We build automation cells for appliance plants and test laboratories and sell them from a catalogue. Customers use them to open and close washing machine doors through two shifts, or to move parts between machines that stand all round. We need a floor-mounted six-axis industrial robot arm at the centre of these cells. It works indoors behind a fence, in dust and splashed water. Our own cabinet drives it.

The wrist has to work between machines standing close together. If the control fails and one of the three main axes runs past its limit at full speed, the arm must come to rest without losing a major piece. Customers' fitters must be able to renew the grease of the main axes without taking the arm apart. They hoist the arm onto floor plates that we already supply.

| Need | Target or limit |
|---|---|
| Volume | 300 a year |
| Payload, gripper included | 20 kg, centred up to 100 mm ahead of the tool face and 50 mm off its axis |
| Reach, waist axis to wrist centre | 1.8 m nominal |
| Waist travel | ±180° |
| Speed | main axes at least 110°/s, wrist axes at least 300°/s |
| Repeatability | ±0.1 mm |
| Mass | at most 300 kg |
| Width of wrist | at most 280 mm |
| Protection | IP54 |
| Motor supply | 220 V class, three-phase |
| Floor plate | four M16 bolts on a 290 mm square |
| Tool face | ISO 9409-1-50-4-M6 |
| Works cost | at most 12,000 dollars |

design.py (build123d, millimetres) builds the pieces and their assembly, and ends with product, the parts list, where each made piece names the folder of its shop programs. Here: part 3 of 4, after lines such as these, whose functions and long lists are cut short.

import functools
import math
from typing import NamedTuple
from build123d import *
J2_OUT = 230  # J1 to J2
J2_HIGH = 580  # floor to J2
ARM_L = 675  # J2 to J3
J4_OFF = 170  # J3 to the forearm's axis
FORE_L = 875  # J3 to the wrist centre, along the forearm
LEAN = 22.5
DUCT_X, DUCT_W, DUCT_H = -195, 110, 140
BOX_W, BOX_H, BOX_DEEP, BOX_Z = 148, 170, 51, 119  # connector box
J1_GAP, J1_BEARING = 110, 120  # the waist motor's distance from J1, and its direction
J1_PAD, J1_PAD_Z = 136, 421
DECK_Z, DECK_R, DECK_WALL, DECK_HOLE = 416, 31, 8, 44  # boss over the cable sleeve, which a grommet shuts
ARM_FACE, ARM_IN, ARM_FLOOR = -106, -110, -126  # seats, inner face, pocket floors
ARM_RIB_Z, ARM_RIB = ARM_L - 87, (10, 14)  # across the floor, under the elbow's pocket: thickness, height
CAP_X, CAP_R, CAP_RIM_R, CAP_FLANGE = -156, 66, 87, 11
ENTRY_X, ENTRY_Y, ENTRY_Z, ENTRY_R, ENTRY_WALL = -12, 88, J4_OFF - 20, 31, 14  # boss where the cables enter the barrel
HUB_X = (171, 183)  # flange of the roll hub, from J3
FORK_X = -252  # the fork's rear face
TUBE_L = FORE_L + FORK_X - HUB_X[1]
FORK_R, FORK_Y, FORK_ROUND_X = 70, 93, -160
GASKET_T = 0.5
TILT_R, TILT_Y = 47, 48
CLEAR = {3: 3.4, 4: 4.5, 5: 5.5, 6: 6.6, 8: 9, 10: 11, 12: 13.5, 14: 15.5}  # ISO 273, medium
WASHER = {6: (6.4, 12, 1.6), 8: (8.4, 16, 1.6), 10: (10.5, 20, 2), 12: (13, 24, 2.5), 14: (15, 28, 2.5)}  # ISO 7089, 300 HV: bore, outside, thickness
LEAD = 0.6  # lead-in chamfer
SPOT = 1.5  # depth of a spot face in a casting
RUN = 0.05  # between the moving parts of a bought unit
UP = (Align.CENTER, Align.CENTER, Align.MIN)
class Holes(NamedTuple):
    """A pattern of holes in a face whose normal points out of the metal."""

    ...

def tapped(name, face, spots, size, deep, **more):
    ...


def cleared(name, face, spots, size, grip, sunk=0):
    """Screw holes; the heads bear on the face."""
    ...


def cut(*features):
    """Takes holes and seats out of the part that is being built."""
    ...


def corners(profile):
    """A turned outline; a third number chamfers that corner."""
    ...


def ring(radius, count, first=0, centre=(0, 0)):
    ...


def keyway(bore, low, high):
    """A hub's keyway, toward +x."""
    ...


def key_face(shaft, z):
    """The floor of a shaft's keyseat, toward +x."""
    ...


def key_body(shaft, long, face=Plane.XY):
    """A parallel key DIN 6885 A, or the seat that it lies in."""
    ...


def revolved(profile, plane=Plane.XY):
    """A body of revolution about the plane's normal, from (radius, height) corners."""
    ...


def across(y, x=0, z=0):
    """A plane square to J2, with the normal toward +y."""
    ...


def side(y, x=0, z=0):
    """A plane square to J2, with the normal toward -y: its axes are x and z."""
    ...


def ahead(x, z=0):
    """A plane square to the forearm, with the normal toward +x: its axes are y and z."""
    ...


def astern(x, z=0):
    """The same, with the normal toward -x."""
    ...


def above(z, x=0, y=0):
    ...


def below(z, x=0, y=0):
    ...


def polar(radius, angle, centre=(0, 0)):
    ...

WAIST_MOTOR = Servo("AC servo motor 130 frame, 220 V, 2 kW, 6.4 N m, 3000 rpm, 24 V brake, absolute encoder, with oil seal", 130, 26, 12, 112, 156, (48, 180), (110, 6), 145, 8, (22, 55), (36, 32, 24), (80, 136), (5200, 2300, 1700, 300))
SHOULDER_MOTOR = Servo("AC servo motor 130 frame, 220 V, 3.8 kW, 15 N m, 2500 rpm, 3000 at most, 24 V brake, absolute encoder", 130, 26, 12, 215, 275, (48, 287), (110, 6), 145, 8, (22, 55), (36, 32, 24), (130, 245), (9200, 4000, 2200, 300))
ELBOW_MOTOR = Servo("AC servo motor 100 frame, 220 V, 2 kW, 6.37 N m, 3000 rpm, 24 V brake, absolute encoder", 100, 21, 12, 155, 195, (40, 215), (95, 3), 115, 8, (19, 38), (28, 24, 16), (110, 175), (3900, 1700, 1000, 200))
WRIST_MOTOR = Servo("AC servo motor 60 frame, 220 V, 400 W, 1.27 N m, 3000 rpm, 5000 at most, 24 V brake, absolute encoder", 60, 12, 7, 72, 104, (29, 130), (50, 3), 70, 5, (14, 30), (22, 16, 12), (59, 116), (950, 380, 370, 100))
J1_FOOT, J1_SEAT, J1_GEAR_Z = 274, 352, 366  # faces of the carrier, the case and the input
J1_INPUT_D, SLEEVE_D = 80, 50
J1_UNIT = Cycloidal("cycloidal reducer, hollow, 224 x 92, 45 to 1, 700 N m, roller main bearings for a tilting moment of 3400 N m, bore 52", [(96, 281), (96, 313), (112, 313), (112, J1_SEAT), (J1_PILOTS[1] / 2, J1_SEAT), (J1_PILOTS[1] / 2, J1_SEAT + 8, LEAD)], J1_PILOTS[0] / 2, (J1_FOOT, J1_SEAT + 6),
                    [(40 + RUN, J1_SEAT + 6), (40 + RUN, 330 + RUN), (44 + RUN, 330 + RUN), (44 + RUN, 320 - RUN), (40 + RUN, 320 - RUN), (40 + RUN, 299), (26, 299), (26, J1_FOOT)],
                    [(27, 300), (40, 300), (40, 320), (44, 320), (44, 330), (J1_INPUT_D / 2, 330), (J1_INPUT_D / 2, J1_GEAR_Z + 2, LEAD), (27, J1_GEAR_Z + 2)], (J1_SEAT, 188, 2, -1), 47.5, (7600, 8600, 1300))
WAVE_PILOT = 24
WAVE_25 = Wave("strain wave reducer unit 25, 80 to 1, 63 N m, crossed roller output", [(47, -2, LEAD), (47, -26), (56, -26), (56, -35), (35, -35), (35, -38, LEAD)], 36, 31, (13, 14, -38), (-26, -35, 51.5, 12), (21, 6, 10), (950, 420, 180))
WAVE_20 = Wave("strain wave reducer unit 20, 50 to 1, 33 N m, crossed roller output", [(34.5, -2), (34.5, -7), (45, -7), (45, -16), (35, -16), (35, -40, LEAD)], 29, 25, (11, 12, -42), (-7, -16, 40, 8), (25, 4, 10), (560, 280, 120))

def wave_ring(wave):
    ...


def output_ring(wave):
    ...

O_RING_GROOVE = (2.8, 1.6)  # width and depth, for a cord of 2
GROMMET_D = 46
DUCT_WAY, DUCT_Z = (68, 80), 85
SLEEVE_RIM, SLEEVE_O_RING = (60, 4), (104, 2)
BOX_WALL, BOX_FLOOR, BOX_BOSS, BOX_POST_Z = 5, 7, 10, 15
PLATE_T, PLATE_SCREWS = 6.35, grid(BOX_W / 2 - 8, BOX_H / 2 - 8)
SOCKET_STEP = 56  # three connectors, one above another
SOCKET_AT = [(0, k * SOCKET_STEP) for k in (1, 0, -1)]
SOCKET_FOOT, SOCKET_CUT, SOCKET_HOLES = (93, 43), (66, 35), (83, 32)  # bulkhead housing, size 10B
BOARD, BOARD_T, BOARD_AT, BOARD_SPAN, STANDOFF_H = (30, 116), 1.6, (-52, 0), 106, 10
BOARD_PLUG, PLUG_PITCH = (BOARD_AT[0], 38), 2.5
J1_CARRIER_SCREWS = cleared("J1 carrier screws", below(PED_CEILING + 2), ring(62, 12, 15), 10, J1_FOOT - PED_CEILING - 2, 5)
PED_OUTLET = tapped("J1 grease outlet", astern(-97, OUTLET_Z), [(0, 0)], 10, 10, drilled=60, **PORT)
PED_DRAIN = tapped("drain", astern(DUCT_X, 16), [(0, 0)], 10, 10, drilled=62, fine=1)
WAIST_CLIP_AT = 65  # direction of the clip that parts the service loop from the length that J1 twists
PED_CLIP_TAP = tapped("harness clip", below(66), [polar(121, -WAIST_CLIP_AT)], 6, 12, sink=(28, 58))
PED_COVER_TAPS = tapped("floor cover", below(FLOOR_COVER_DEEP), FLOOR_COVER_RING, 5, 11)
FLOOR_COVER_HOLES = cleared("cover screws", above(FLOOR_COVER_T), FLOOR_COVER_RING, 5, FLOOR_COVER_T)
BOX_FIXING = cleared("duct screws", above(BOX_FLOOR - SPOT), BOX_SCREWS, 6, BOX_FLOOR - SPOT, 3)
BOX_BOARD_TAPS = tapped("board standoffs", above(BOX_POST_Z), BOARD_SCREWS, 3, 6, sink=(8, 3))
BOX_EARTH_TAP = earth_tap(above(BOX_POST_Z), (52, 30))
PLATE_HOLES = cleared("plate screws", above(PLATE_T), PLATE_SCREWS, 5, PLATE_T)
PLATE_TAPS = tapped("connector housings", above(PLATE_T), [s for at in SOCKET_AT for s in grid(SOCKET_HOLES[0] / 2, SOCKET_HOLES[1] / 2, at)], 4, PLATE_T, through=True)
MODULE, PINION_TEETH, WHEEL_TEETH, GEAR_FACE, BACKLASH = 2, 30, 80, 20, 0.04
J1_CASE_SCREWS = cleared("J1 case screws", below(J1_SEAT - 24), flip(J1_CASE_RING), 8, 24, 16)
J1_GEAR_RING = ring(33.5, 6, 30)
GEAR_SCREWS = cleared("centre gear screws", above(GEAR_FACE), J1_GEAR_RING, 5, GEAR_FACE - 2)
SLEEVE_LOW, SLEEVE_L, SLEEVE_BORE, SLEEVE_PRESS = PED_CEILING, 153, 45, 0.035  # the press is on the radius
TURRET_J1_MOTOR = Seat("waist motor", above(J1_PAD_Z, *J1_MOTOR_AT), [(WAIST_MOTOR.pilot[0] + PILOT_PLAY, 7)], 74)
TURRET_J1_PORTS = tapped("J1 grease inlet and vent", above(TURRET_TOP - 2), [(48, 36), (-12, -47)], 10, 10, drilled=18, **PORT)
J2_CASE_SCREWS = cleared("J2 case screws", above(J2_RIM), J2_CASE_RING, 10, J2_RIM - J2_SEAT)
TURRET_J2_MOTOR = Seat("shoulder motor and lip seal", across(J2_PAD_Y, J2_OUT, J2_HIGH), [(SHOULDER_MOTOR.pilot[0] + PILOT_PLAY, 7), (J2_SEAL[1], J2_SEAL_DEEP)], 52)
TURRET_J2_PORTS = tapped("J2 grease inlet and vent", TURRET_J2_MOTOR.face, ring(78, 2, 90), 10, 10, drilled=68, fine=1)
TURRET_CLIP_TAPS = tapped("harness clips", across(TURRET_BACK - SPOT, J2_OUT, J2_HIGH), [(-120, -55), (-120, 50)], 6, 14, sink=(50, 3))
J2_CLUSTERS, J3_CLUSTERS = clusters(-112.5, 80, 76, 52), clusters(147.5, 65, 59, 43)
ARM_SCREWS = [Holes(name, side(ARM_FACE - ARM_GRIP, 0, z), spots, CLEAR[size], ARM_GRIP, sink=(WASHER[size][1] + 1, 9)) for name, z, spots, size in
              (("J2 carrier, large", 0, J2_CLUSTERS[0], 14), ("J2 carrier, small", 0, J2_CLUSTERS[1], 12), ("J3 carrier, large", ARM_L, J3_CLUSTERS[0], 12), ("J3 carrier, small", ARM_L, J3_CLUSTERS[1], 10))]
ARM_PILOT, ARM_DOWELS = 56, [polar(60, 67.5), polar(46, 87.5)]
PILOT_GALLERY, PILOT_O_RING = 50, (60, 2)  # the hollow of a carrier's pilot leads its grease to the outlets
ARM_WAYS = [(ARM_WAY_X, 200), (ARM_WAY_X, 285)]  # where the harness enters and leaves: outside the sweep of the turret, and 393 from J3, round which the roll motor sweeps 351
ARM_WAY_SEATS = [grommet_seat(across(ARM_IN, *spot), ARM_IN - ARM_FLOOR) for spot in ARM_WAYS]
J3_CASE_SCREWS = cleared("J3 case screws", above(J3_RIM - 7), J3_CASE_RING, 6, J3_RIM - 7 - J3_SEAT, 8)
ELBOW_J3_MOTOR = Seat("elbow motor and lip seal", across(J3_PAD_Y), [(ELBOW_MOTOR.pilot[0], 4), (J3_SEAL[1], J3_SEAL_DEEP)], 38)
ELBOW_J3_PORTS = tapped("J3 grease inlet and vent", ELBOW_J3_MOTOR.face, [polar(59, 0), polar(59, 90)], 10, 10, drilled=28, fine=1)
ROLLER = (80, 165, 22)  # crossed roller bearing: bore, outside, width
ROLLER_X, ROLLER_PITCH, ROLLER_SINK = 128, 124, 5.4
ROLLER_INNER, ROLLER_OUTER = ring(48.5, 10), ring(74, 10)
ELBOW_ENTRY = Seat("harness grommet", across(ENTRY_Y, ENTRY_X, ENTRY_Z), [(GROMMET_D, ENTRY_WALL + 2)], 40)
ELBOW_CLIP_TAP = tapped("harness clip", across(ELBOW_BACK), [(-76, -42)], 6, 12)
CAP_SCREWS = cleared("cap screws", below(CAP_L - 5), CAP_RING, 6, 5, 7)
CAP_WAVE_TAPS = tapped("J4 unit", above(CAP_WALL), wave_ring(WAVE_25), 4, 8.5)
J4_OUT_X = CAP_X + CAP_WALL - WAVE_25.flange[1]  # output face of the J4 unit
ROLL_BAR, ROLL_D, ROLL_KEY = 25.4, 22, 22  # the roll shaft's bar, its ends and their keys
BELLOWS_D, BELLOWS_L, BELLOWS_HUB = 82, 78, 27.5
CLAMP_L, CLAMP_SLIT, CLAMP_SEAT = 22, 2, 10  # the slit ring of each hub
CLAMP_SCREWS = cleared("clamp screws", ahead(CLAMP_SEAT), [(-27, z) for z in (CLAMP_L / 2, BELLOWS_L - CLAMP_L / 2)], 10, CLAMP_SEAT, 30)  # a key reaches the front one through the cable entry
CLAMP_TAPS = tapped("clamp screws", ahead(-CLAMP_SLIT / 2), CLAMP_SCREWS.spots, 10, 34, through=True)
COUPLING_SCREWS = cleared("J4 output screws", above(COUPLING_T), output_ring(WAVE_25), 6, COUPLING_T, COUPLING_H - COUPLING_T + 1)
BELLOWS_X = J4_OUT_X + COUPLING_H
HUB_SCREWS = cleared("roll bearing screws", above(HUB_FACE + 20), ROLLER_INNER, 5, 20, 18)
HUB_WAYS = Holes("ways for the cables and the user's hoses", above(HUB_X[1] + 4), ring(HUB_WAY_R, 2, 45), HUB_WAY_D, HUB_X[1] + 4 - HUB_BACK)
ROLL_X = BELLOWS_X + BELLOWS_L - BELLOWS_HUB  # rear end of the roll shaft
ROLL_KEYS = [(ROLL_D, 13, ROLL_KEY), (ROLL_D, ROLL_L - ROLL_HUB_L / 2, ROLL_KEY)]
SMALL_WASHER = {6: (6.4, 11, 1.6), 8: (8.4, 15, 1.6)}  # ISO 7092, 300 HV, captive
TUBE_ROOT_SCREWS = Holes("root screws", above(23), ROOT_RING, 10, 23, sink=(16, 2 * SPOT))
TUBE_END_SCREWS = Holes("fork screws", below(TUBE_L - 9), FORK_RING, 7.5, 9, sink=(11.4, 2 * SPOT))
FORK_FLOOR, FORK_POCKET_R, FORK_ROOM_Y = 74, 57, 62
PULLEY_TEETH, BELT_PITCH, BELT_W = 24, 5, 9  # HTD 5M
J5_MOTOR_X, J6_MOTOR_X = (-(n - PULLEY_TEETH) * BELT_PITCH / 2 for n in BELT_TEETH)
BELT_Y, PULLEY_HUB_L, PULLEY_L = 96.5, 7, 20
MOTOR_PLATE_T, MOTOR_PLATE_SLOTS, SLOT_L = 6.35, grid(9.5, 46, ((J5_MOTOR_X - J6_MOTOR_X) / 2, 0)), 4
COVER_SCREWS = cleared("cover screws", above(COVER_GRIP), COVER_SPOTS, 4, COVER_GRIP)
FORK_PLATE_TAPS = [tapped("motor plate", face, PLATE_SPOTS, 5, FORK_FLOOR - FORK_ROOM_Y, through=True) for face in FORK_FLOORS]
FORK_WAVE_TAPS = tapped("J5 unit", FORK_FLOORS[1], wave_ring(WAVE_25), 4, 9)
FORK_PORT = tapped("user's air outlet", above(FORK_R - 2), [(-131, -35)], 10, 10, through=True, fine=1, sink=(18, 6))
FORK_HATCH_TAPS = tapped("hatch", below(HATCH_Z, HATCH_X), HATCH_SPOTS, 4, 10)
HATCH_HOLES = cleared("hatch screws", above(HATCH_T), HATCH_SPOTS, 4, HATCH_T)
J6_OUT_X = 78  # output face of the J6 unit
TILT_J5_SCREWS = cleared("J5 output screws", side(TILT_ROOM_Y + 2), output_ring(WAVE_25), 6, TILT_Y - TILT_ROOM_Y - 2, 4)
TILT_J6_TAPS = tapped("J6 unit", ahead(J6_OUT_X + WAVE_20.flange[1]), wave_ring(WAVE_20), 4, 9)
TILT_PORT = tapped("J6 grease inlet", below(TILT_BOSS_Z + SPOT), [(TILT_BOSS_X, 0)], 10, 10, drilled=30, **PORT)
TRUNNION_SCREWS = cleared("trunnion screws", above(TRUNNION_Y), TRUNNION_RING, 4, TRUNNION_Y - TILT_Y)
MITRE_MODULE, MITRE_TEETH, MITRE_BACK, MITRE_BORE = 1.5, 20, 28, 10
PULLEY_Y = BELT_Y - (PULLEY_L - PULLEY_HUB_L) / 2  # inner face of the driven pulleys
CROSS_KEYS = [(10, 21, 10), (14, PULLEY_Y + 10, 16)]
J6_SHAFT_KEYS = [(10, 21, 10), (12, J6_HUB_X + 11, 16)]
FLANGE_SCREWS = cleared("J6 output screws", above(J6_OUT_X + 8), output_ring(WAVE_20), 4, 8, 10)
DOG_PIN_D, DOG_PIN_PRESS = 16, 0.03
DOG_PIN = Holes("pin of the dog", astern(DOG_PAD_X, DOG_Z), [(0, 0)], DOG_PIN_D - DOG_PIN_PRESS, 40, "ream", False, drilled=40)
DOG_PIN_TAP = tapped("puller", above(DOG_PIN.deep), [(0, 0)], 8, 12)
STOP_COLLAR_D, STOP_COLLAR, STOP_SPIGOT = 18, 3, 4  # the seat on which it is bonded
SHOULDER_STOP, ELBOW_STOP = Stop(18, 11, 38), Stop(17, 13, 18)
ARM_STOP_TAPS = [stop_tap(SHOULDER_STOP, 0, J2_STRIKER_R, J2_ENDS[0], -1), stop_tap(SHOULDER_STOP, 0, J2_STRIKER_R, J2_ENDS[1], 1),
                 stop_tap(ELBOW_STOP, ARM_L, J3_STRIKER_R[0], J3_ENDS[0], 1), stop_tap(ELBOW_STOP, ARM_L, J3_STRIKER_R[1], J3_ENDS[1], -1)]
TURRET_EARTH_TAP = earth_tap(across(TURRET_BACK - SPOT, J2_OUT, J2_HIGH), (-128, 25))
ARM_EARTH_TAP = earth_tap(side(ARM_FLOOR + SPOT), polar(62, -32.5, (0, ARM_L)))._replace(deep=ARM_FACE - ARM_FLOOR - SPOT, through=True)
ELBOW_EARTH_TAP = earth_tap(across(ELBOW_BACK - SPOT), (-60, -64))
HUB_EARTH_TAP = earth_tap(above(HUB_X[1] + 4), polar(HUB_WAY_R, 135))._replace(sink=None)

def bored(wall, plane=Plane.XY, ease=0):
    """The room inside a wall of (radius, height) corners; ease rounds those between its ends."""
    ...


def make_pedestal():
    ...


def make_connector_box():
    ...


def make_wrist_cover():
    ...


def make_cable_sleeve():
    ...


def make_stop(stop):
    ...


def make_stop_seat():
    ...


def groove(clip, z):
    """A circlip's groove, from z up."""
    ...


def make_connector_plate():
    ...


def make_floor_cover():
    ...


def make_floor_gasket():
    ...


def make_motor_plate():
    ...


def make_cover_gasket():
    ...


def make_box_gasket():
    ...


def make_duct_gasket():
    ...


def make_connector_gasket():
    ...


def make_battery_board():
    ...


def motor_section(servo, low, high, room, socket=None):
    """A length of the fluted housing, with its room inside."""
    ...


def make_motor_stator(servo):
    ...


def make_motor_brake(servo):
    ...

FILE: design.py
def make_motor_encoder(servo):
    room = [(servo.frame / 4 + 2, servo.brake), (servo.frame / 4 + 2, servo.cap[1] - 3)]
    if servo.sockets[1] > servo.brake:  # on the small frame the cover is square, and carries the socket
        return motor_section(servo, servo.brake, servo.cap[1], room, servo.sockets[1])
    with BuildPart() as cover:
        add(revolved(corners([(0, servo.brake), (servo.cap[0], servo.brake), (servo.cap[0], servo.cap[1], 4), (0, servo.cap[1])])))
        add(bored(room), mode=Mode.SUBTRACT)
    return cover.part


def make_motor_rotor(servo):
    """Shaft with its key, magnets, brake disc and encoder disc."""
    (d, long), pack, low = servo.shaft, servo.frame / 4, servo.stator
    r = d / 2 + 1
    with BuildPart() as rotor:
        add(revolved(corners([(0, -long), (d / 2, -long, LEAD), (d / 2, -servo.pilot[1]), (r, -servo.pilot[1]), (r, servo.flange + 6 + RUN), (pack, servo.flange + 6 + RUN), (pack, low - RUN), (r, low - RUN),
                              (r, low + 10.1), (pack, low + 10.1), (pack, low + 14.1), (r, low + 14.1), (r, servo.brake + 3), (pack, servo.brake + 3), (pack, servo.brake + 5), (0, servo.brake + 5)])))
        add(key_body(d, long - servo.pilot[1] - 6, key_face(d, -(long + servo.pilot[1]) / 2)))
    return rotor.part


# ================================================================ bought: reducers
def races(unit, play):
    """The two main bearings, each drawn as a ridge on the carrier."""
    r, low, high = unit.bore + play, unit.case[0][1], unit.case[-1][1]
    return [spot for z in (low + 12, high - 14) for spot in ((r, z - 4 - play), (r + 4 + play, z), (r, z + 4 + play))]


def o_ring_groove(face, bore, cord, way):
    wide, deep = O_RING_GROOVE
    inner, outer = (bore + cord - wide) / 2, (bore + cord + wide) / 2
    return revolved([(inner, face), (outer, face), (outer, face + way * deep), (inner, face + way * deep)])


def make_cycloidal_case(unit, screws):
    with BuildPart() as case:
        add(revolved(corners([(unit.bore + RUN, unit.case[0][1]), *unit.case, (unit.bore + RUN, unit.case[-1][1]), *races(unit, RUN)[::-1]])))
        add(o_ring_groove(*unit.groove), mode=Mode.SUBTRACT)
        cut(screws)
    return case.part


def make_cycloidal_carrier(unit, *holes):
    low, high = unit.carrier
    with BuildPart() as carrier:
        add(revolved(corners([(unit.bore, low, LEAD), *races(unit, 0), (unit.bore, high, LEAD), *unit.inside])))
        if unit is not J1_UNIT:
            add(revolved(corners([(PILOT_GALLERY / 2, high), (ARM_PILOT / 2, high), (ARM_PILOT / 2, high + 4, LEAD), (PILOT_GALLERY / 2, high + 4)])))
            add(o_ring_groove(high, *PILOT_O_RING, -1), mode=Mode.SUBTRACT)
        cut(*holes, Holes("grease ways", above(high), ring(unit.ways, 4, 60), 6, high - low))
    return carrier.part


def make_cycloidal_input(unit, servo=None):
    with BuildPart() as shaft:
        add(revolved(corners(unit.shaft)))
        if servo:
            add(keyway(servo.shaft[0], unit.shaft[2][1], unit.shaft[1][1]), mode=Mode.SUBTRACT)
        else:
            cut(J1_INPUT_TAPS)
    return shaft.part


J1_CARRIER_TAPS = tapped("carrier", below(J1_FOOT), J1_CARRIER_SCREWS.spots, 10, 21)
J1_INPUT_TAPS = tapped("centre gear", above(J1_GEAR_Z + 2), J1_GEAR_RING, 5, 10)
J2_CARRIER_TAPS, J3_CARRIER_TAPS = ([tapped("carrier", above(-ARM_FACE), spots, size, deep) for spots, size in zip(rings, sizes)] for rings, sizes, deep in ((J2_CLUSTERS, (14, 12), 23), (J3_CLUSTERS, (12, 10), 18)))
CARRIER_DOWELS = [Holes("dowel", above(-ARM_FACE), [spot], 8, 10, "ream", False) for spot in ARM_DOWELS]


def wave_taps(wave):
    return tapped("output", above(0), output_ring(wave), *wave.output[1:], drilled=wave.output[2])


def make_wave_case(wave):
    """Outer ring of the crossed roller bearing, circular spline and rear cover."""
    r, cup, hub, rear = wave.out_r + RUN, wave.cup_r + 0.8, wave.hub[0] + RUN, wave.case[-1][1]
    inside = [(hub, rear), (hub, rear + 0.5), (hub + 1.5, rear + 2), (hub, rear + 3.5), (hub, rear + 4), (cup + RUN, rear + 4), (cup + RUN, rear + 13), (cup + 1.5, rear + 13), (cup + 1.5, -14.5), (r, -14.5), (r, -11), (r + 3 + RUN, -8), (r, -5), (r, -2)]
    with BuildPart() as case:
        add(revolved(corners([*wave.case, *inside])))
        cut(cleared("flange", above(wave.flange[0]), wave_ring(wave), 4, wave.flange[0] - wave.flange[1] - 0.5))
    return case.part


def make_wave_output(wave):
    """Inner ring with the flexspline's cup."""
    r, rear = wave.out_r, wave.case[-1][1] + 4.5
    with BuildPart() as output:
        add(revolved(corners([(0, 3), (WAVE_PILOT / 2, 3, LEAD), (WAVE_PILOT / 2, 0), (r, 0), (r, -5 - RUN), (r + 3, -8), (r, -11 + RUN), (r, -14), (wave.cup_r + 0.8, -14), (wave.cup_r + 0.8, rear), (wave.cup_r, rear), (wave.cup_r, -14), (0, -14)])))
        cut(wave_taps(wave))
    return output.part


def make_wave_generator(wave):
    hub, bore, end = wave.hub
    rear = wave.case[-1][1] + 4 + RUN
    with BuildPart() as generator:
        add(revolved(corners([(bore / 2, end, 0.4), (hub, end), (hub, rear - 3.5), (hub + 1.45, rear - 2.05), (hub, rear - 0.6), (hub, rear), (wave.cup_r - RUN, rear), (wave.cup_r - RUN, rear + 8), (hub, rear + 8), (hub, -16), (bore / 2, -16)])))
        add(keyway(bore, end, -16), mode=Mode.SUBTRACT)
    return generator.part


# ================================================================ bought: bearings, seals, belts and gears
ROLLER_TAPS = tapped("inner ring", above(ROLLER[2]), ROLLER_INNER, 5, ROLLER[2], through=True)
ROLLER_SCREWS = Holes("outer ring", above(ROLLER[2] - ROLLER_SINK), ROLLER_OUTER, 5.5, ROLLER[2] - ROLLER_SINK, sink=(9.5, 6))


def make_roller_ring(outer):
    p, h, mid = ROLLER_PITCH / 2, 6.2, ROLLER[2] / 2
    with BuildPart() as part:
        if outer:
            add(revolved(corners([(p + 0.25, 0), (ROLLER[1] / 2, 0, 1), (ROLLER[1] / 2, ROLLER[2], 1), (p + 0.25, ROLLER[2]), (p + 0.25, mid + h), (p + 0.25 + h, mid), (p + 0.25, mid - h)])))
            add(groove((ROLLER[1] - 2, 0, 4), mid - 2), mode=Mode.SUBTRACT)  # it leads the grease round to two holes
            cut(Holes("grease holes", across(ROLLER[1] / 2, 0, mid), [(0, 0)], 3, ROLLER[1]))
        else:  # the rollers are drawn as one ridge
            add(revolved(corners([(ROLLER[0] / 2, 0, 1), (p - 0.25, 0), (p - 0.25, mid - h), (p, mid - h), (p + h, mid), (p, mid + h), (p - 0.25, mid + h), (p - 0.25, ROLLER[2]), (ROLLER[0] / 2, ROLLER[2], 1)])))
        cut(ROLLER_SCREWS if outer else ROLLER_TAPS)
    return part.part


def make_ball_ring(size, outer, ball=0, share=0.16):
    """Where the balls are drawn, they are a ridge on the inner ring; share sets where the rings part."""
    bore, outside, wide = size
    r, back = bore / 2 + share * (outside - bore) + RUN * outer, (outside if outer else bore) / 2
    ridge = [(r, wide / 2 + ball), (r + ball, wide / 2), (r, wide / 2 - ball)] if ball else []
    with BuildPart() as part:
        add(revolved(corners([(r, 0), (back, 0, 0.3), (back, wide, 0.3), (r, wide), *ridge])))
    return part.part


def make_lip_seal(size):
    """The air side lies on z = 0."""
    r, outside, wide = size[0] / 2, size[1] / 2, size[2]
    with BuildPart() as seal:
        add(revolved(corners([(r + 1, 0), (outside, 0), (outside, wide, 0.5), (outside - 2, wide), (outside - 2, 2), (r + 2.5, 2), (r + 2.5, wide - 1), (r + 0.8, wide - 1), (r, wide - 2), (r, wide - 2.5), (r + 1, wide - 4)])))
    return seal.part


def make_o_ring(bore, cord):
    with BuildPart() as seal:
        Torus((bore + cord) / 2, cord / 2)
    return seal.part


PULLEY_R = PULLEY_TEETH * BELT_PITCH / (2 * math.pi)
PULLEY_SET = tapped("set screw", Plane((14, 0, PULLEY_HUB_L / 2), x_dir=(0, 0, 1), z_dir=(1, 0, 0)), [(0, 0)], 4, 5, through=True)
MITRE_SET = tapped("set screw", Plane((12.5, 0, 22.5), x_dir=(0, 0, 1), z_dir=(1, 0, 0)), [(0, 0)], 4, 6.3, through=True)


def make_pulley():
    tip = PULLEY_R - 0.57
    with BuildPart() as pulley:
        with BuildSketch(above(PULLEY_HUB_L + 1.2)):
            Circle(tip)
            with PolarLocations(tip - 0.6, PULLEY_TEETH, 180 / PULLEY_TEETH):
                Circle(1.6, mode=Mode.SUBTRACT)
        extrude(amount=PULLEY_L - PULLEY_HUB_L - 2.4)
        with Locations((0, 0, PULLEY_HUB_L), (0, 0, PULLEY_L - 1.2)):
            Cylinder(21, 1.2, align=UP)
        Cylinder(14, PULLEY_HUB_L, align=UP)
        Cylinder(7, PULLEY_L, align=UP, mode=Mode.SUBTRACT)
        add(keyway(14, 0, PULLEY_L), mode=Mode.SUBTRACT)
        cut(PULLEY_SET)
    return pulley.part


def make_belt(teeth):
    """Round one pulley at the origin and one along +x."""
    span, half = (teeth - PULLEY_TEETH) * BELT_PITCH / 2, math.pi * PULLEY_R

    def spot(along, out):
        back, along = divmod(along, span + half)
        x, y = (along, PULLEY_R + out) if along < span else polar(PULLEY_R + out, 90 - math.degrees((along - span) / PULLEY_R), (span, 0))
        return (span - x, -y) if back else (x, y)

    with BuildPart() as belt:
        with BuildSketch(above(-BELT_W / 2)):
            with Locations((span / 2, 0)):
                SlotCenterToCenter(span, 2 * PULLEY_R + 2.3)
            Polygon(*[spot((k + 0.5) * BELT_PITCH + u, out) for k in range(teeth) for u, out in ((-1.45, -0.5), (-0.8, -2.4), (0.8, -2.4), (1.45, -0.5))][::-1], align=None, mode=Mode.SUBTRACT)
        extrude(amount=BELT_W)
    return belt.part


def make_mitre_gear():
    """The apex of its pitch cone is the origin."""
    pitch_r, lean = MITRE_MODULE * MITRE_TEETH / 2, math.sqrt(0.5)
    toe = 1 - 6 * lean / pitch_r
    flank = [(-2.4, 1.35), (-1.1, 1.33), (0, 1.12), (0.8, 0.83), (1.5, 0.45)]  # height over the pitch cone, half thickness
    heel = [Vector(pitch_r + h * lean, hand * t, pitch_r - h * lean) for hand in (1, -1) for h, t in flank[::hand]]
    tooth = Solid.make_loft([Wire.make_polygon(heel), Wire.make_polygon([p * toe for p in heel])], ruled=True)
    root = (pitch_r - 1.25 * MITRE_MODULE * lean, pitch_r + 1.25 * MITRE_MODULE * lean)
    with BuildPart() as gear:
        add(revolved([(MITRE_BORE / 2, root[1] * toe - 0.2), (root[0] * toe - 0.17, root[1] * toe - 0.2), (root[0] + 0.17, root[1] + 0.2), (12.5, 18), (12.5, MITRE_BACK), (MITRE_BORE / 2, MITRE_BACK)]))
        with PolarLocations(0, MITRE_TEETH):
            add(tooth)
        add(keyway(MITRE_BORE, 0, MITRE_BACK), mode=Mode.SUBTRACT)
        cut(MITRE_SET)
    return gear.part


def make_bellows_coupling():
    """Two hubs, each with a clamp ring that is slit toward -y, on a steel bellows of five folds."""
    pitch = (BELLOWS_L - 2 * BELLOWS_HUB) / 10
    folds = [(BELLOWS_D / 2 - (2 if k % 2 else 9), BELLOWS_HUB + k * pitch) for k in range(11)]
    with BuildPart() as coupling:
        for low in (0, BELLOWS_L - BELLOWS_HUB):
            add(revolved(corners([(ROLL_D / 2, low, LEAD), (BELLOWS_D / 2, low, 1), (BELLOWS_D / 2, low + BELLOWS_HUB, 1), (ROLL_D / 2, low + BELLOWS_HUB, LEAD)])))
        add(keyway(ROLL_D, 0, BELLOWS_L), mode=Mode.SUBTRACT)
        add(revolved([*folds, *((r - 1.5, z) for r, z in folds[::-1])]))
        with Locations((0, 0, CLAMP_L / 2), (0, 0, BELLOWS_L - CLAMP_L / 2)):
            Box(CLAMP_SLIT, BELLOWS_D, CLAMP_L, align=(Align.CENTER, Align.MAX, Align.CENTER), mode=Mode.SUBTRACT)
        with Locations((0, 0, CLAMP_L), (0, 0, BELLOWS_L - CLAMP_L)):
            Box(BELLOWS_D + 2, BELLOWS_D, 1, align=(Align.CENTER, Align.MAX, Align.CENTER), mode=Mode.SUBTRACT)
        cut(CLAMP_SCREWS, CLAMP_TAPS)
    return coupling.part


# ================================================================ bought: fasteners and fittings
HEAD = {3: (5.5, 2.5), 4: (7, 3), 5: (8.5, 4), 6: (10, 5), 8: (13, 6), 10: (16, 8), 12: (18, 10), 14: (21, 12)}  # ISO 4762: diameter, key

def socket_headed(profile, top, key, deep):
    with BuildPart() as part:
        add(revolved(corners(profile)))
        with BuildSketch(above(top)):
            RegularPolygon(key / 2, 6, major_radius=False)
        extrude(amount=-deep, mode=Mode.SUBTRACT)
    return part.part


@functools.cache
def make_screw(d, long, captive=False):
    """A captive washer is drawn in one with its screw."""
    (head, key), (_, outside, thick) = HEAD[d], SMALL_WASHER.get(d, (0, 0, 0))
    washer = [(d / 2, -thick), (outside / 2, -thick), (outside / 2, 0)] if captive else [(d / 2, 0)]
    return socket_headed([(0, -long), (d / 2, -long, min(0.12 * d, 0.6)), *washer, (head / 2, 0), (head / 2, d, 0.09 * d), (0, d)], d, key, 0.55 * d)


def make_set_screw(d, long):
    return socket_headed([(0, -long), (d / 2, -long, 0.12 * d), (d / 2, 0), (0, 0)], 0, d / 2, 0.4 * long)


def make_screw_plug():
    return socket_headed([(0, -8), (5, -8, 0.5), (5, 0), (7, 0), (7, 3, 0.4), (0, 3)], 3, 5, 5)


def make_taper_plug():
    """Its thread is drawn parallel."""
    return socket_headed([(0, -8), (4, -8, 0.5), (4, 0), (0, 0)], 0, 4, 4)


def make_dowel(d, long):
    with BuildPart() as pin:
        add(revolved(corners([(0, 0), (d / 2, 0, d / 10), (d / 2, long, d / 10), (0, long)])))
    return pin.part


def make_dog_pin():
    with BuildPart() as pin:
        add(make_dowel(DOG_PIN_D, DOG_PIN.deep))
        cut(DOG_PIN_TAP)
    return pin.part


def make_circlip(clip, wide, lug):
    r = clip[0] / 2
    with BuildPart() as part:
        with BuildSketch():
            with Locations((0, 0.2 * wide)):
                Circle(r + 0.8 * wide)
            with Locations(polar(r + lug / 2, -90 - 150 / r), polar(r + lug / 2, -90 + 150 / r)):
                Circle(lug / 2)
                Circle(lug / 5, mode=Mode.SUBTRACT)
            Circle(r, mode=Mode.SUBTRACT)
            Rectangle(2, 2 * r, align=(Align.CENTER, Align.MAX), mode=Mode.SUBTRACT)
        extrude(amount=clip[1])
    return part.part


def make_washer(bore, outside, thick):
    with BuildPart() as washer:
        add(revolved([(bore / 2, 0), (outside / 2, 0), (outside / 2, thick), (bore / 2, thick)]))
    return washer.part


SEALING_RING, TOOTHED_WASHER, LUG_T = (10.2, 13.9, 1), (5.3, 10, 0.6), 0.8  # DIN 7603 A; DIN 6798 A, drawn flat


# Each axis has a power and an encoder cable: their diameters, and their places in each run of the harness, by axis.
CABLE_D, EARTH_D, CONDUIT_D = [(11, 5), (13, 5), (11, 5)] + [(6, 5)] * 3, 3, 34
WAIST_LANES = {0: [polar(13.5, 128), polar(16, -42)], 1: [(12.5, 0), polar(16, 42)], 2: [polar(13.5, -128), polar(16, -65)], 3: [(-15.5, 0), polar(16, 65)], 4: [polar(8.5, 72), polar(16, 88)], 5: [polar(8.5, -72), polar(16, -88)]}
LEAD_LANES = {0: [(-7, 0), (-1, 10.5)], 1: [(7, 0), (-1, -10.5)]}
ARM_LANES = {2: [(-8, 0), polar(11, 122)], 3: [(11, 0), polar(11, -122)], 4: [polar(11, 48), polar(11, 88)], 5: [polar(11, -48), polar(11, -88)]}
WRIST_LANES = {4: [(3.5, 3.5), (-3.5, 3.5)], 5: [(3.5, -3.5), (-3.5, -3.5)]}
EARTH_LANES = [(0, 0), (4, 0)]  # the second is the upper arm's
GROMMET_HEAD, GROMMET_BARB, CUFF_L = 5, 4, 14


def make_grommet(lanes, hole, wall, earths=1, cuff=False):
    """It grips each cable and earth wire; a barb opens behind the wall, and a cuff holds the end of a conduit."""
    r, barb, top = hole / 2 + 0.1, hole / 2 + 1.3, GROMMET_HEAD + CUFF_L * cuff
    rim = max(min(0.6 * hole, hole / 2 + 5), (CONDUIT_D / 2 + 5) * cuff)
    with BuildPart() as grommet:
        add(revolved(corners([(0, -wall - GROMMET_BARB), (r - 0.6, -wall - GROMMET_BARB), (barb, -wall - 0.5), (barb, -wall), (r, -wall), (r, 0), (rim, 0), (rim, top, 1.5), (0, top)])))
        for d, spot in [pair for k in lanes for pair in zip(CABLE_D[k], lanes[k])] + [(EARTH_D, spot) for spot in EARTH_LANES[:earths]]:
            with Locations(spot):
                Cylinder(d / 2, 3 * wall, mode=Mode.SUBTRACT)
        if cuff:
            with Locations((0, 0, GROMMET_HEAD)):
                Cylinder(CONDUIT_D / 2, CUFF_L, align=UP, mode=Mode.SUBTRACT)
    return grommet.part


def make_sleeve_bush():
    """It lines the lower mouth of the cable sleeve."""
    r = SLEEVE_BORE / 2
    with BuildPart() as bush:
        add(revolved(corners([(r - 1.5, -12, 0.5), (r, -12, 0.5), (r, 0), (SLEEVE_D / 2, 0), (SLEEVE_D / 2, 3, 0.5), (r - 1.5, 3, 2)])))
    return bush.part


CLIP_D, CLIP_FOOT, CLIP_T, CLIP_W = 34, 18, 2, 15
CLIP_NIP = 0.2  # it squeezes its grommet


def clip_eye(d):
    return -d / 2 - CLIP_FOOT, d / 2 + CLIP_T


def make_harness_clip(d):
    """Its screw is the z axis; the harness runs along y."""
    eye = clip_eye(d)
    with BuildPart() as clip:
        with BuildSketch(side(0)):
            with Locations(eye):
                Circle(d / 2 + CLIP_T)
            Polygon((eye[0], 0), (10, 0), (10, CLIP_T), (eye[0], CLIP_T), align=None)
            with Locations(eye):
                Circle((d - CLIP_NIP) / 2, mode=Mode.SUBTRACT)
        extrude(amount=CLIP_W / 2, both=True)
        Cylinder(CLEAR[6] / 2, 10, mode=Mode.SUBTRACT)
    return clip.part


STANDOFF_TAP = tapped("board screw", above(STANDOFF_H), [(0, 0)], 3, 6, drilled=6)


def make_standoff():
    with BuildPart() as standoff:
        with BuildSketch():
            RegularPolygon(2.75, 6, major_radius=False)
        extrude(amount=STANDOFF_H)
        with Locations((0, 0, -5)):
            Cylinder(1.5, 5, align=UP)
        cut(STANDOFF_TAP)
    return standoff.part


def make_earth_lug():
    with BuildPart() as lug:
        Cylinder(4.75, LUG_T, align=UP)
        with BuildSketch(side(-4)):  # the barrel, cranked up
            with Locations((0, 2.2)):
                Rectangle(4, 4.4)
        extrude(amount=1.5)
        with BuildSketch(side(-5, 0, 4)):
            Circle(2.2)
        extrude(amount=9)
        Cylinder(2.65, LUG_T, align=UP, mode=Mode.SUBTRACT)
        with Locations((0, 0, LUG_T)):
            Cylinder(4.5, 6, align=UP, mode=Mode.SUBTRACT)
    return lug.part


INSERT_BACK, SOCKET_FLANGE = 11, 4


def make_heavy_connector(columns, *pins):
    """Bulkhead housing with its insert and two locking levers; pins are the diameters of each row. The panel's face is z = 0."""
    with BuildPart() as connector:
        with BuildSketch():
            RectangleRounded(*SOCKET_FOOT, 4)
            with GridLocations(*SOCKET_HOLES, 2, 2):
                Circle(CLEAR[4] / 2, mode=Mode.SUBTRACT)
        extrude(amount=SOCKET_FLANGE)
        with BuildSketch():
            RectangleRounded(73, 43, 5)
        extrude(amount=28)
        with BuildSketch(above(16)):
            RectangleRounded(66, 36, 3)
            for row, pin in enumerate(pins):
                with Locations((0, 33 * ((row + 0.5) / len(pins) - 0.5))):
                    with GridLocations(54 / columns, 0, columns, 1):
                        Circle(pin / 2, mode=Mode.SUBTRACT)
        extrude(amount=12, mode=Mode.SUBTRACT)
        with BuildSketch():
            RectangleRounded(SOCKET_CUT[0] - 2, SOCKET_CUT[1] - 2, 2)
        extrude(amount=-INSERT_BACK)
        for hand in (1, -1):
            with BuildSketch(side(-21.4), side(23)):
                Polygon(*[(hand * x, z) for x, z in ((20, 10), (30, 8), (62, 20), (60, 31), (22, 22))][::hand], align=None)
            extrude(amount=1.6)
            with BuildSketch(side(22, hand * 60, 26)):
                Circle(8)
            extrude(amount=44)
    return connector.part


# ================================================================ where the links stand
J3_X, J3_Z = polar(ARM_L, 90 + LEAN, (J2_OUT, J2_HIGH))
FORE_Z = J3_Z + J4_OFF
HERE = Location()
BOX = astern(DUCT_X - GASKET_T, BOX_Z).location
PANEL = BOX * Pos(0, 0, BOX_DEEP + GASKET_T)
FLOOR_COVER = PED_COVER_TAPS.face.location * Pos(0, 0, GASKET_T)
SHOULDER = side(0, J2_OUT, J2_HIGH).location
ARM = Location((J2_OUT, 0, J2_HIGH), (0, -LEAN, 0))
ELBOW = Location((J3_X, 0, J3_Z))
ROLL = ELBOW * ahead(0, J4_OFF).location  # z runs along the forearm, from J3
CAP = ROLL * Pos(0, 0, CAP_X)
TUBE = ROLL * Pos(0, 0, HUB_X[1])
WRIST = ELBOW * Pos(FORE_L, 0, J4_OFF)
NEAR, FAR, FRONT = (WRIST * plane.location for plane in (side(0), across(0), ahead(0)))
J1_INPUT = Rot(0, 0, J1_BEARING)
J6_INPUT = FRONT * Rot(0, 0, 180 / MITRE_TEETH)
WAVES = [ROLL * Pos(0, 0, J4_OUT_X), WRIST * side(TILT_Y).location, FRONT * Pos(0, 0, J6_OUT_X)]
COVERS = [place * Pos(0, 0, FORK_Y + GASKET_T) for place in (NEAR, FAR)]
MOTOR_PLATES = [FAR * Location((J5_MOTOR_X, 0, FORK_FLOOR), (0, 0, 180)), NEAR * Pos(J6_MOTOR_X, 0, FORK_FLOOR)]
SERVOS = [WAIST_MOTOR, SHOULDER_MOTOR, ELBOW_MOTOR, WRIST_MOTOR, WRIST_MOTOR, WRIST_MOTOR]
MOTOR_SEATS = [TURRET_J1_MOTOR.face.location, TURRET_J2_MOTOR.face.location, ELBOW * ELBOW_J3_MOTOR.face.location, ELBOW * astern(CAP_X, J4_OFF).location,
               WRIST * side(FORK_FLOOR, J5_MOTOR_X).location, WRIST * across(-FORK_FLOOR, J6_MOTOR_X).location]
MOTORS = [seat * Rot(0, 0, turn) for seat, turn in zip(MOTOR_SEATS, (-90, 90, 90, 0, 180, 0))]
ROTORS = [MOTOR_SEATS[0] * Rot(0, 0, J1_BEARING + 180 + 180 / PINION_TEETH), *MOTOR_SEATS[1:]]
PINION = ROTORS[0] * Pos(0, 0, J1_GEAR_Z - J1_PAD_Z)
PULLEYS = [FAR * Pos(J5_MOTOR_X, 0, PULLEY_Y - PULLEY_HUB_L), WRIST * side(PULLEY_Y + PULLEY_L).location, NEAR * Pos(J6_MOTOR_X, 0, PULLEY_Y - PULLEY_HUB_L), WRIST * across(-PULLEY_Y - PULLEY_L).location]
MITRES = [NEAR, J6_INPUT]
BELLOWS = ROLL * Pos(0, 0, BELLOWS_X)
WRIST_HATCH = WRIST * FORK_HATCH_TAPS.face.location * Pos(0, 0, GASKET_T)
CLIPS = [TURRET_CLIP_TAPS.places()[0], ELBOW * ELBOW_CLIP_TAP.places()[0], TURRET_CLIP_TAPS.places()[1]]  # of the two conduits, and of the leads of J1 and J2
CLIP_MOUTHS = [clip * face(hand * CLIP_W / 2, *clip_eye(CLIP_D)).location for clip, face, hand in zip(CLIPS, (side, across, side), (-1, 1, -1))]
WAIST_CLIP = PED_CLIP_TAP.places()[0] * Rot(0, 0, -WAIST_CLIP_AT)
WAIST_MOUTH, DECK_MOUTH = WAIST_CLIP * across(CLIP_W / 2, *clip_eye(GROMMET_D)).location, above(DECK_Z).location
ARM_MOUTHS = [ARM * seat.face.location * Pos(0, 0, -SPOT) for seat in ARM_WAY_SEATS]
STOP_SEATS = [ARM * tap.places()[0] for tap in ARM_STOP_TAPS]
LUGS = [(body, frame * tap.places()[0] * Pos(0, 0, TOOTHED_WASHER[2])) for body, frame, tap in
        (("base", BOX, BOX_EARTH_TAP), ("turret", HERE, TURRET_EARTH_TAP), ("upper arm", ARM, ARM_EARTH_TAP), ("elbow", ELBOW, ELBOW_EARTH_TAP), ("forearm", ROLL, HUB_EARTH_TAP))]
SOCKETS = [PANEL * Pos(*spot, PLATE_T + GASKET_T) for spot in SOCKET_AT]


def on(frame, holes, lift=0):
    return [frame * place * Pos(0, 0, lift) for place in holes.places()]


def under_plug(frame, ports, k=0):
    return list(on(frame, ports, -12)[k].position)


def motor_screws(k):
    return [MOTORS[k] * Pos(*spot, SERVOS[k].flange) for spot in SERVOS[k].spots]


def keyed(frame, keys):
    return [frame * key_face(d, z).location for d, z, _ in keys]


# Each set of screws: size, body, places. "Painted" ones take the links' last coat of yellow.
SCREWS = {
    "J1 carrier": ("M10x40", "base", on(HERE, J1_CARRIER_SCREWS)),
    "floor cover": ("M5x12", "base", on(FLOOR_COVER, FLOOR_COVER_HOLES)),
    "waist clip": ("M6x12", "base", [WAIST_CLIP * Pos(0, 0, CLIP_T)]),
    "box": ("M6x16", "base", on(BOX, BOX_FIXING)),
    "board": ("M3x6", "base", on(BOX, BOX_BOARD_TAPS, STANDOFF_H + BOARD_T)),
    **{f"earth {k + 1}": ("M5x8", body, [lug * Pos(0, 0, LUG_T)]) for k, (body, lug) in enumerate(LUGS)},
    "plate": ("M5x16", "base", on(PANEL, PLATE_HOLES)),
    "connectors": ("M4x10", "base", on(PANEL, PLATE_TAPS, GASKET_T + SOCKET_FLANGE)),
    "J1 case": ("M8x40", "turret", on(HERE, J1_CASE_SCREWS)),
    "centre gear": ("M5x25", "J1 input", on(J1_INPUT * Pos(0, 0, J1_GEAR_Z), GEAR_SCREWS)),
    "J1 motor": ("M8x25", "turret", motor_screws(0)),
    "J2 motor": ("M8x25", "turret", motor_screws(1)),
    "J2 case": ("M10x40 painted", "turret", on(SHOULDER, J2_CASE_SCREWS)),
    **{f"clip {k + 1}": ("M6x12", body, [CLIPS[k] * Pos(0, 0, CLIP_T)]) for k, body in enumerate(("turret", "elbow", "turret"))},
    "J2 large": ("M14x35 painted", "upper arm", on(ARM, ARM_SCREWS[0], WASHER[14][2])),
    "J2 small": ("M12x35 painted", "upper arm", on(ARM, ARM_SCREWS[1], WASHER[12][2])),
    "J3 large": ("M12x30 painted", "upper arm", on(ARM, ARM_SCREWS[2], WASHER[12][2])),
    "J3 small": ("M10x30 painted", "upper arm", on(ARM, ARM_SCREWS[3], WASHER[10][2])),
    **{f"stop {k + 1}": ("M6x16", "upper arm", [seat * Pos(0, 0, STOP_COLLAR + STOP_SPIGOT)]) for k, seat in enumerate(STOP_SEATS)},
    "J3 case": ("M6x25 painted", "elbow", on(ELBOW * side(0).location, J3_CASE_SCREWS)),
    "J3 motor": ("M8x25", "elbow", motor_screws(2)),
    "J4 motor": ("M5x16", "elbow", motor_screws(3)),
    "J4 case": ("M4x16", "elbow", on(CAP, CAP_WAVE_TAPS, WAVE_25.flange[0] - WAVE_25.flange[1])),
    "cap": ("M6x16 painted", "elbow", on(CAP, CAP_SCREWS)),
    "roller": ("M5x25", "elbow", on(ROLL * Pos(0, 0, ROLLER_X), ROLLER_SCREWS)),
    "J4 output": ("M6x20", "forearm", on(WAVES[0], COUPLING_SCREWS)),
    "clamp": ("M10x30", "forearm", on(BELLOWS, CLAMP_SCREWS)),
    "hub": ("M5x30", "forearm", on(ROLL, HUB_SCREWS)),
    "tube root": ("M8x35 painted", "forearm", on(TUBE, TUBE_ROOT_SCREWS, SMALL_WASHER[8][2])),
    "tube end": ("M6x20 painted", "forearm", on(TUBE, TUBE_END_SCREWS, SMALL_WASHER[6][2])),
    "J5 case": ("M4x16", "forearm", on(WRIST, FORK_WAVE_TAPS, WAVE_25.flange[0] - WAVE_25.flange[1])),
    "J5 motor": ("M5x12", "forearm", motor_screws(4)),
    "J6 motor": ("M5x12", "forearm", motor_screws(5)),
    "J5 plate": ("M5x16", "forearm", on(WRIST, FORK_PLATE_TAPS[1], MOTOR_PLATE_T)),
    "J6 plate": ("M5x16", "forearm", on(WRIST, FORK_PLATE_TAPS[0], MOTOR_PLATE_T)),
    "near cover": ("M4x20 painted", "forearm", on(COVERS[0], COVER_SCREWS)),
    "far cover": ("M4x20 painted", "forearm", on(COVERS[1], COVER_SCREWS)),
    "hatch": ("M4x10 painted", "forearm", on(WRIST_HATCH, HATCH_HOLES)),
    "J5 output": ("M6x20", "tilt", on(WRIST, TILT_J5_SCREWS)),
    "trunnion": ("M4x40", "tilt", on(NEAR, TRUNNION_SCREWS)),
    "J6 case": ("M4x16", "tilt", on(WRIST, TILT_J6_TAPS, WAVE_20.flange[0] - WAVE_20.flange[1])),
    "J6 output": ("M4x16", "flange", on(FRONT, FLANGE_SCREWS)),
}


def screws(size, captive=False):
    """All copies of one size."""
    d, long = size.split()[0][1:].split("x")
    return [place * make_screw(int(d), int(long), captive) for kind, _, places in SCREWS.values() if kind == size for place in places]


def screw_names(*sets):
    names, count = [], {}
    for name, (size, _, places) in SCREWS.items():
        first = count.get(size, 0)
        count[size] = first + len(places)
        names += [f"Screw {size}-{first + k + 1}" for k in range(len(places)) if name in sets]
    return names


def copies(name, *numbers):
    return [f"{name}-{k}" for k in numbers]


# ================================================================ harness
def at(frame, x=0, y=0, z=0):
    return (frame * Pos(x, y, z)).position


def on_link(body, frame, *spots):
    return [(body, at(frame, *spot)) for spot in spots]


def straight(body, mouth, first, last):
    """Two stations on the axis of a grommet."""
    way = at(mouth, z=last) - at(mouth, z=first)
    return [(body, at(mouth, z=z), way) for z in (first, last)]


# The trunk's stations: body, point and, where it is held to one, direction. Each free length is what its joint needs at the worst end of its range:
# a service loop on the pedestal's floor lets the connector plate come 100 mm forward; from its clip to the deck, J1 twists 550 mm of torsion cable;
# at J4 the cables lie round the sheath in a loose coil, 1.3 m long, which opens and closes by 9 mm of radius and is bent, not twisted;
# across J2 and J3 they run in corrugated conduits of 820 and 780 mm, which are held at both ends and stand off on the motors' side, away from the stops.
CUFF_TOP, BEHIND = GROMMET_HEAD + CUFF_L, -CLIP_W - GROMMET_BARB
SERVICE_LOOP = on_link("base", HERE, (-108, -5, 73), (-58, -43, 42), (3, -94, 38), (65, -89, 32), (103, -28, 32), (88, 28, 35))
WAIST_RISE = on_link("base", HERE, (-46, 70, 56), (-68, 10, 84), (-35, -44, 106), (-5, -55, 135), (11, -41, 171), (2, -5, 222))
WAIST_RUN = [("base", (DUCT_X + 36, 0, DUCT_Z), (1, 0, 0)), *SERVICE_LOOP, *straight("base", WAIST_MOUTH, GROMMET_HEAD + 2, BEHIND), *WAIST_RISE, ("base", (0, 0, SLEEVE_LOW - 4), (0, 0, 1)),
             *straight("turret", DECK_MOUTH, -DECK_WALL - GROMMET_BARB, GROMMET_HEAD)]
SHOULDER_LOOP = [*on_link("turret", HERE, (73, 86, 739), (8, 183, 781), (-77, 182, 797)), *on_link("upper arm", HERE, (-121, 110, 801), (-80, 29, 797), (75, 10, 787), (174, -34, 785))]
ARM_TURN = [sum(pair) / 2 for pair in zip(*ARM_WAYS)]
SHOULDER_RUN = [("turret", (30, 15, 535)), *straight("turret", CLIP_MOUTHS[0], BEHIND, CUFF_TOP), *SHOULDER_LOOP, *straight("upper arm", ARM_MOUTHS[0], CUFF_TOP, BEHIND + 2)]
ELBOW_LOOP = [*on_link("upper arm", ARM, (36, -44, 293)), *on_link("elbow", ELBOW, (63, 40, -303), (-37, 126, -313), (-122, 175, -276), (-163, 160, -190), (-127, 79, -69))]
ELBOW_RUN = [*on_link("upper arm", ARM, (ARM_TURN[0], ARM_FLOOR - 46, ARM_TURN[1])), *straight("upper arm", ARM_MOUTHS[1], BEHIND + 2, CUFF_TOP), *ELBOW_LOOP, *straight("elbow", CLIP_MOUTHS[1], CUFF_TOP, BEHIND)]
ELBOW_MOUTH, HUB_MOUTH = ELBOW * ELBOW_ENTRY.face.location, ROLL * HUB_WAYS.places()[0]
COIL_R, COIL_PITCH, COIL_START, COIL_TURN = 55, 26, -39, 1260  # the last two in degrees
COIL = [("elbow" if turn < COIL_TURN / 2 else "forearm", at(ROLL, *polar(COIL_R, COIL_START - turn), ENTRY_X + COIL_PITCH * turn / 360), at(ROLL, *polar(COIL_R, COIL_START - turn - 90), COIL_PITCH / math.tau) - at(ROLL))
        for turn in range(0, COIL_TURN + 1, 60)]
ROLL_RUN = [*on_link("elbow", ELBOW, (-106, 88, 112), (-62, 137, 144)), *straight("elbow", ELBOW_MOUTH, GROMMET_HEAD + 4, -ENTRY_WALL - GROMMET_BARB), *COIL,
            *on_link("forearm", ROLL, (-8, 46, 92)), *straight("forearm", HUB_MOUTH, -HUB_WAYS.deep - GROMMET_BARB - 1, GROMMET_HEAD + 3), ("forearm", at(TUBE, 0, 0, TUBE_L - 150), (1, 0, 0))]
RUNS = [(WAIST_RUN, WAIST_LANES), (SHOULDER_RUN, ARM_LANES), (ELBOW_RUN, ARM_LANES), (ROLL_RUN, WRIST_LANES)]
TRUNK, TRUNK_LANES = [station for run, _ in RUNS for station in run], [lanes for run, lanes in RUNS for _ in run]
AT_TURRET, AT_ARM, AT_ELBOW, AT_WRIST = (TRUNK.index(run[-1]) for run, _ in RUNS)
LEAD_RUN = straight("turret", CLIP_MOUTHS[2], BEHIND, GROMMET_HEAD + 1)
PINS = [[(y, BOX_Z + z), (e, BOX_Z + SOCKET_STEP)] for y, z, e in ((-15, 0, -5), (12, 0, 16), (-12, -SOCKET_STEP, -12), (-2, 0, 9), (4, -SOCKET_STEP, 2), (14, -SOCKET_STEP, -19))]
PIN_X = SOCKETS[0].position.X + INSERT_BACK
MOTOR_BODIES = ("turret", "turret", "elbow", "elbow", "forearm", "forearm")


def headed(stations):
    """Gives each station its direction."""
    points = [Vector(s[1]) for s in stations]
    steps = [(b - a).normalized() for a, b in zip(points, points[1:])]
    return [(s[0], p, (Vector(s[2]) if len(s) > 2 else steps[k - 1] + steps[k]).normalized()) for k, (s, p) in enumerate(zip(stations, points))]


def sections(run):
    """A run's section at each station; it doesn't twist."""
    planes, sideways = [], Vector(0, 1, 0)
    for _, point, way in headed(run):
        sideways = (sideways - way * sideways.dot(way)).normalized()
        planes.append(Plane(point, x_dir=sideways, z_dir=way))
    return planes


def lane(run, spots):
    """One cable's stations, as far as it has places in the run."""
    return [(station[0], plane.from_local_coords(spot), plane.z_dir) for station, plane, spot in zip(run, sections(run), spots)]


def grommet_at(mouth):
    """A grommet on this face, turned to suit the cables."""
    nearest = min(sections(TRUNK) + sections(LEAD_RUN), key=lambda plane: (plane.origin - mouth.position).length)
    return Plane(mouth.position, x_dir=nearest.x_dir, z_dir=mouth.z_axis.direction).location


def motor_tail(k, j):
    """From the trunk to socket j of motor k."""
    servo, body = SERVOS[k], MOTOR_BODIES[k]
    wide, _, high = servo.socket
    if k == 3:  # into the socket's far side, close by the motor, whose tail passes the waist motor
        end = at(MOTORS[k], 0, (servo.frame + high) / 2, servo.sockets[j]) + Vector(0, wide / 2, 0)
        return [(body, at(ELBOW, -135, 85, 135)), (body, (end.X + 30, 52, FORE_Z + 28)), (body, end, (0, -1, 0))]
    if k < 3:  # into the socket's top
        end, out = at(MOTORS[k], 0, servo.frame / 2 + high, servo.sockets[j]), at(MOTORS[k], y=1) - at(MOTORS[k])
        bends = [[[(97, 66, 586), (119, 111, 564), (94, 117, 512)], [(77, 62, 573), (69, 87, 575)]], [[(73, 93, 600), (84, 176, 596)], [(84, 90, 584), (84, 270, 582)]],
                 [[at(ELBOW, -129, 102, 111), at(ELBOW, -143, 169, 68)], [at(ELBOW, -130, 120, 122), at(ELBOW, -118, 215, 50)]]][k][j]
        clip = lane(LEAD_RUN, [LEAD_LANES[k][j]] * 2) if k < 2 else []
        return [*clip, *((body, spot) for spot in bends), (body, end, -out)]
    end = at(MOTORS[k], 0, (servo.frame + high) / 2, servo.sockets[j]) - Vector(wide / 2, 0, 0)  # into its rear side
    y, z = end.Y, end.Z - FORE_Z
    share = 29 / math.hypot(y, z)
    return [(body, at(WRIST, FORK_X, y * share, z * share)), *[(body, at(WRIST, J6_MOTOR_X - wide / 2, y, z), (1, 0, 0))] * (k == 4), (body, end, (1, 0, 0))]


def cable(d, stations, finish="black rubber"):
    return {"d": d, "finish": finish, "through": [[body, list(point), list(way)] for body, point, way in headed(stations)]}


def harness():
    cables = []
    for k in range(6):
        for j, (y, z) in enumerate(PINS[k]):
            start, low = [("base", (PIN_X, y, z), (1, 0, 0))], DUCT_Z + WAIST_LANES[k][j][1]
            if j:  # down to the duct
                start += [*(("base", (PIN_X + 23, y, level), (0, 0, -1)) for level in (z - 23, low + 23)), ("base", (PIN_X + 46, y, low), (1, 0, 0))]
            cables.append(cable(CABLE_D[k][j], start + lane(TRUNK, [lanes[k][j] for lanes in TRUNK_LANES if k in lanes]) + motor_tail(k, j)))
    for hand, finish in ((-1, "red rubber"), (1, "black rubber")):  # the cell's plus and minus hang in a loop, which follows the plate
        plug, out = at(BOX, BOARD_PLUG[0] + hand * PLUG_PITCH / 2, BOARD_PLUG[1], BOX_POST_Z + STANDOFF_H + BOARD_T + 7), 2 * hand
        way = [(PIN_X + 4, plug.Y - 4, plug.Z - 18), (PIN_X + 3, 42 + out, 100), (PIN_X + 12, 32 + out, 82), (PIN_X + 21, 29 + out, 100), (PIN_X + 21, 29 + out, 168)]
        cables.append(cable(1.6, [("base", plug, (-1, 0, 0)), *(("base", spot) for spot in way), ("base", (PIN_X, 24 + out, 184), (-1, 0, 0))], finish))
    return cables + [cable(EARTH_D, wire, "green rubber") for wire in earth_wires()] + conduits()


def conduits():
    """Slit corrugated polyamide, 34 outside and 29 inside; their ends sit in the grommets' cuffs."""
    ends = [("turret", CLIP_MOUTHS[0], SHOULDER_LOOP, "upper arm", ARM_MOUTHS[0]), ("upper arm", ARM_MOUTHS[1], ELBOW_LOOP, "elbow", CLIP_MOUTHS[1])]
    return [cable(CONDUIT_D, [*straight(a, first, GROMMET_HEAD, CUFF_TOP), *loop, *straight(b, last, CUFF_TOP, GROMMET_HEAD)], "black plastic") for a, first, loop, b, last in ends]

def earth_wires():
    """From the connector's earth pin to the box, and from there on from link to link, inside the trunk."""
    trunk, arm_lane = (lane(TRUNK, [spot] * len(TRUNK)) for spot in EARTH_LANES)

    def lug(k, way):
        body, place = LUGS[k]
        return body, at(place, 0, -14, 4), (at(place, y=-1) - at(place)) * way

    return [[lug(0, 1), *on_link("base", HERE, (PIN_X + 26, -60, 66), (PIN_X + 22, -45, 50), (PIN_X + 18, -30, 66), (PIN_X + 17, -29, 90)), ("base", (PIN_X, -27, 104), (-1, 0, 0))],
            [lug(0, 1), ("base", (DUCT_X - 18, -38, 106)), ("base", (DUCT_X + 2, -12, 90)), *trunk[:AT_TURRET + 2], *on_link("turret", HERE, (66, 32, 586), (92, 36, 596)), lug(1, -1)],
            [lug(1, 1), *arm_lane[AT_TURRET + 2:AT_ARM + 1], *on_link("upper arm", ARM, (20, -158, 235), (48, -152, 500), (52, -146, ARM_RIB_Z)), lug(2, -1)],
            [lug(1, 1), *trunk[AT_TURRET + 2:AT_ELBOW + 1], *on_link("elbow", ELBOW, (-102, 60, 88), (-74, 54, 102)), lug(3, -1)],
            [lug(3, 1), *on_link("elbow", ELBOW, (-68, 66, 102), (-84, 110, 126)), *trunk[AT_ELBOW + 2:AT_WRIST], *on_link("forearm", TUBE, (10, 4, 44), (-14, -20, 28)), lug(4, -1)]]


if __name__ == "__main__":
    small = [make(WRIST_MOTOR) for make in (make_motor_stator, make_motor_brake, make_motor_encoder, make_motor_rotor)]
    size_25 = [make(WAVE_25) for make in (make_wave_case, make_wave_output, make_wave_generator)]
    connector, standoff, plug, taper_plug = make_heavy_connector(6, 1.6, 4, 1.6), make_standoff(), make_screw_plug(), make_taper_plug()
    stop_seat, shoulder_stop, elbow_stop, pilot_o_ring = make_stop_seat(), make_stop(SHOULDER_STOP), make_stop(ELBOW_STOP), make_o_ring(*PILOT_O_RING)
    arm_grommet, clip_grommet = (make_grommet(ARM_LANES, hole, wall, 2, True) for hole, wall in ((GROMMET_D, ARM_IN - SPOT - ARM_FLOOR + 1), (CLIP_D - CLIP_NIP, CLIP_W)))
    washers = {d: make_washer(*WASHER[d]) for d in (10, 12, 14)}
    clip, lug, toothed_washer, sealing_ring = make_harness_clip(CLIP_D), make_earth_lug(), make_washer(*TOOTHED_WASHER), make_washer(*SEALING_RING)
    ports = on(HERE, TURRET_J1_PORTS) + on(HERE, TURRET_J2_PORTS) + on(ELBOW, ELBOW_J3_PORTS) + on(WRIST, FORK_PORT) + on(WRIST, TILT_PORT) + on(HERE, PED_OUTLET) + on(HERE, PED_DRAIN)
    cover, gasket, motor_plate, pulley, mitre = make_wrist_cover(), make_cover_gasket(), make_motor_plate(), make_pulley(), make_mitre_gear()
    set_screw, dowel = make_set_screw(4, 5), make_dowel(8, 20)
    keys = {d: key_body(d, long) for d, _, long in ROLL_KEYS + CROSS_KEYS + J6_SHAFT_KEYS}
    roll_shaft, connector_gasket = ROLL * Pos(0, 0, ROLL_X), make_connector_gasket()

    assembly = Compound(children=[
        HERE * make_pedestal(),  # Pedestal-1
        BOX * Pos(0, 0, -GASKET_T) * make_duct_gasket(),  # Duct gasket-1
        BOX * make_connector_box(),  # Connector box-1
        BOX * Pos(0, 0, BOX_DEEP) * make_box_gasket(),  # Box gasket-1
        PANEL * make_connector_plate(),  # Connector plate-1
        *[place * Pos(0, 0, -GASKET_T) * connector_gasket for place in SOCKETS],  # Connector gasket
        SOCKETS[0] * make_heavy_connector(7, *[1.6] * 6),  # Signal connector-1
        *[place * connector for place in SOCKETS[1:]],  # Power connector
        *[place * standoff for place in on(BOX, BOX_BOARD_TAPS)],  # Standoff
        BOX * Pos(*BOARD_AT, BOX_POST_Z + STANDOFF_H) * make_battery_board(),  # Battery board-1
        *[place * Pos(0, 0, -TOOTHED_WASHER[2]) * toothed_washer for _, place in LUGS],  # Toothed washer
        *[place * lug for _, place in LUGS],  # Earth lug
        Pos(0, 0, SLEEVE_LOW) * make_cable_sleeve(),  # Cable sleeve-1
        Pos(0, 0, J1_FOOT - 0.75) * make_o_ring(*SLEEVE_O_RING),  # Sleeve O-ring-1
        below(SLEEVE_LOW).location * make_sleeve_bush(),  # Sleeve bush-1
        WAIST_CLIP * make_harness_clip(GROMMET_D),  # Waist clip-1
        grommet_at(WAIST_MOUTH) * make_grommet(WAIST_LANES, GROMMET_D - CLIP_NIP, CLIP_W),  # Waist grommet-1
        FLOOR_COVER * Pos(0, 0, -GASKET_T) * make_floor_gasket(),  # Floor gasket-1
        FLOOR_COVER * make_floor_cover(),  # Floor cover-1
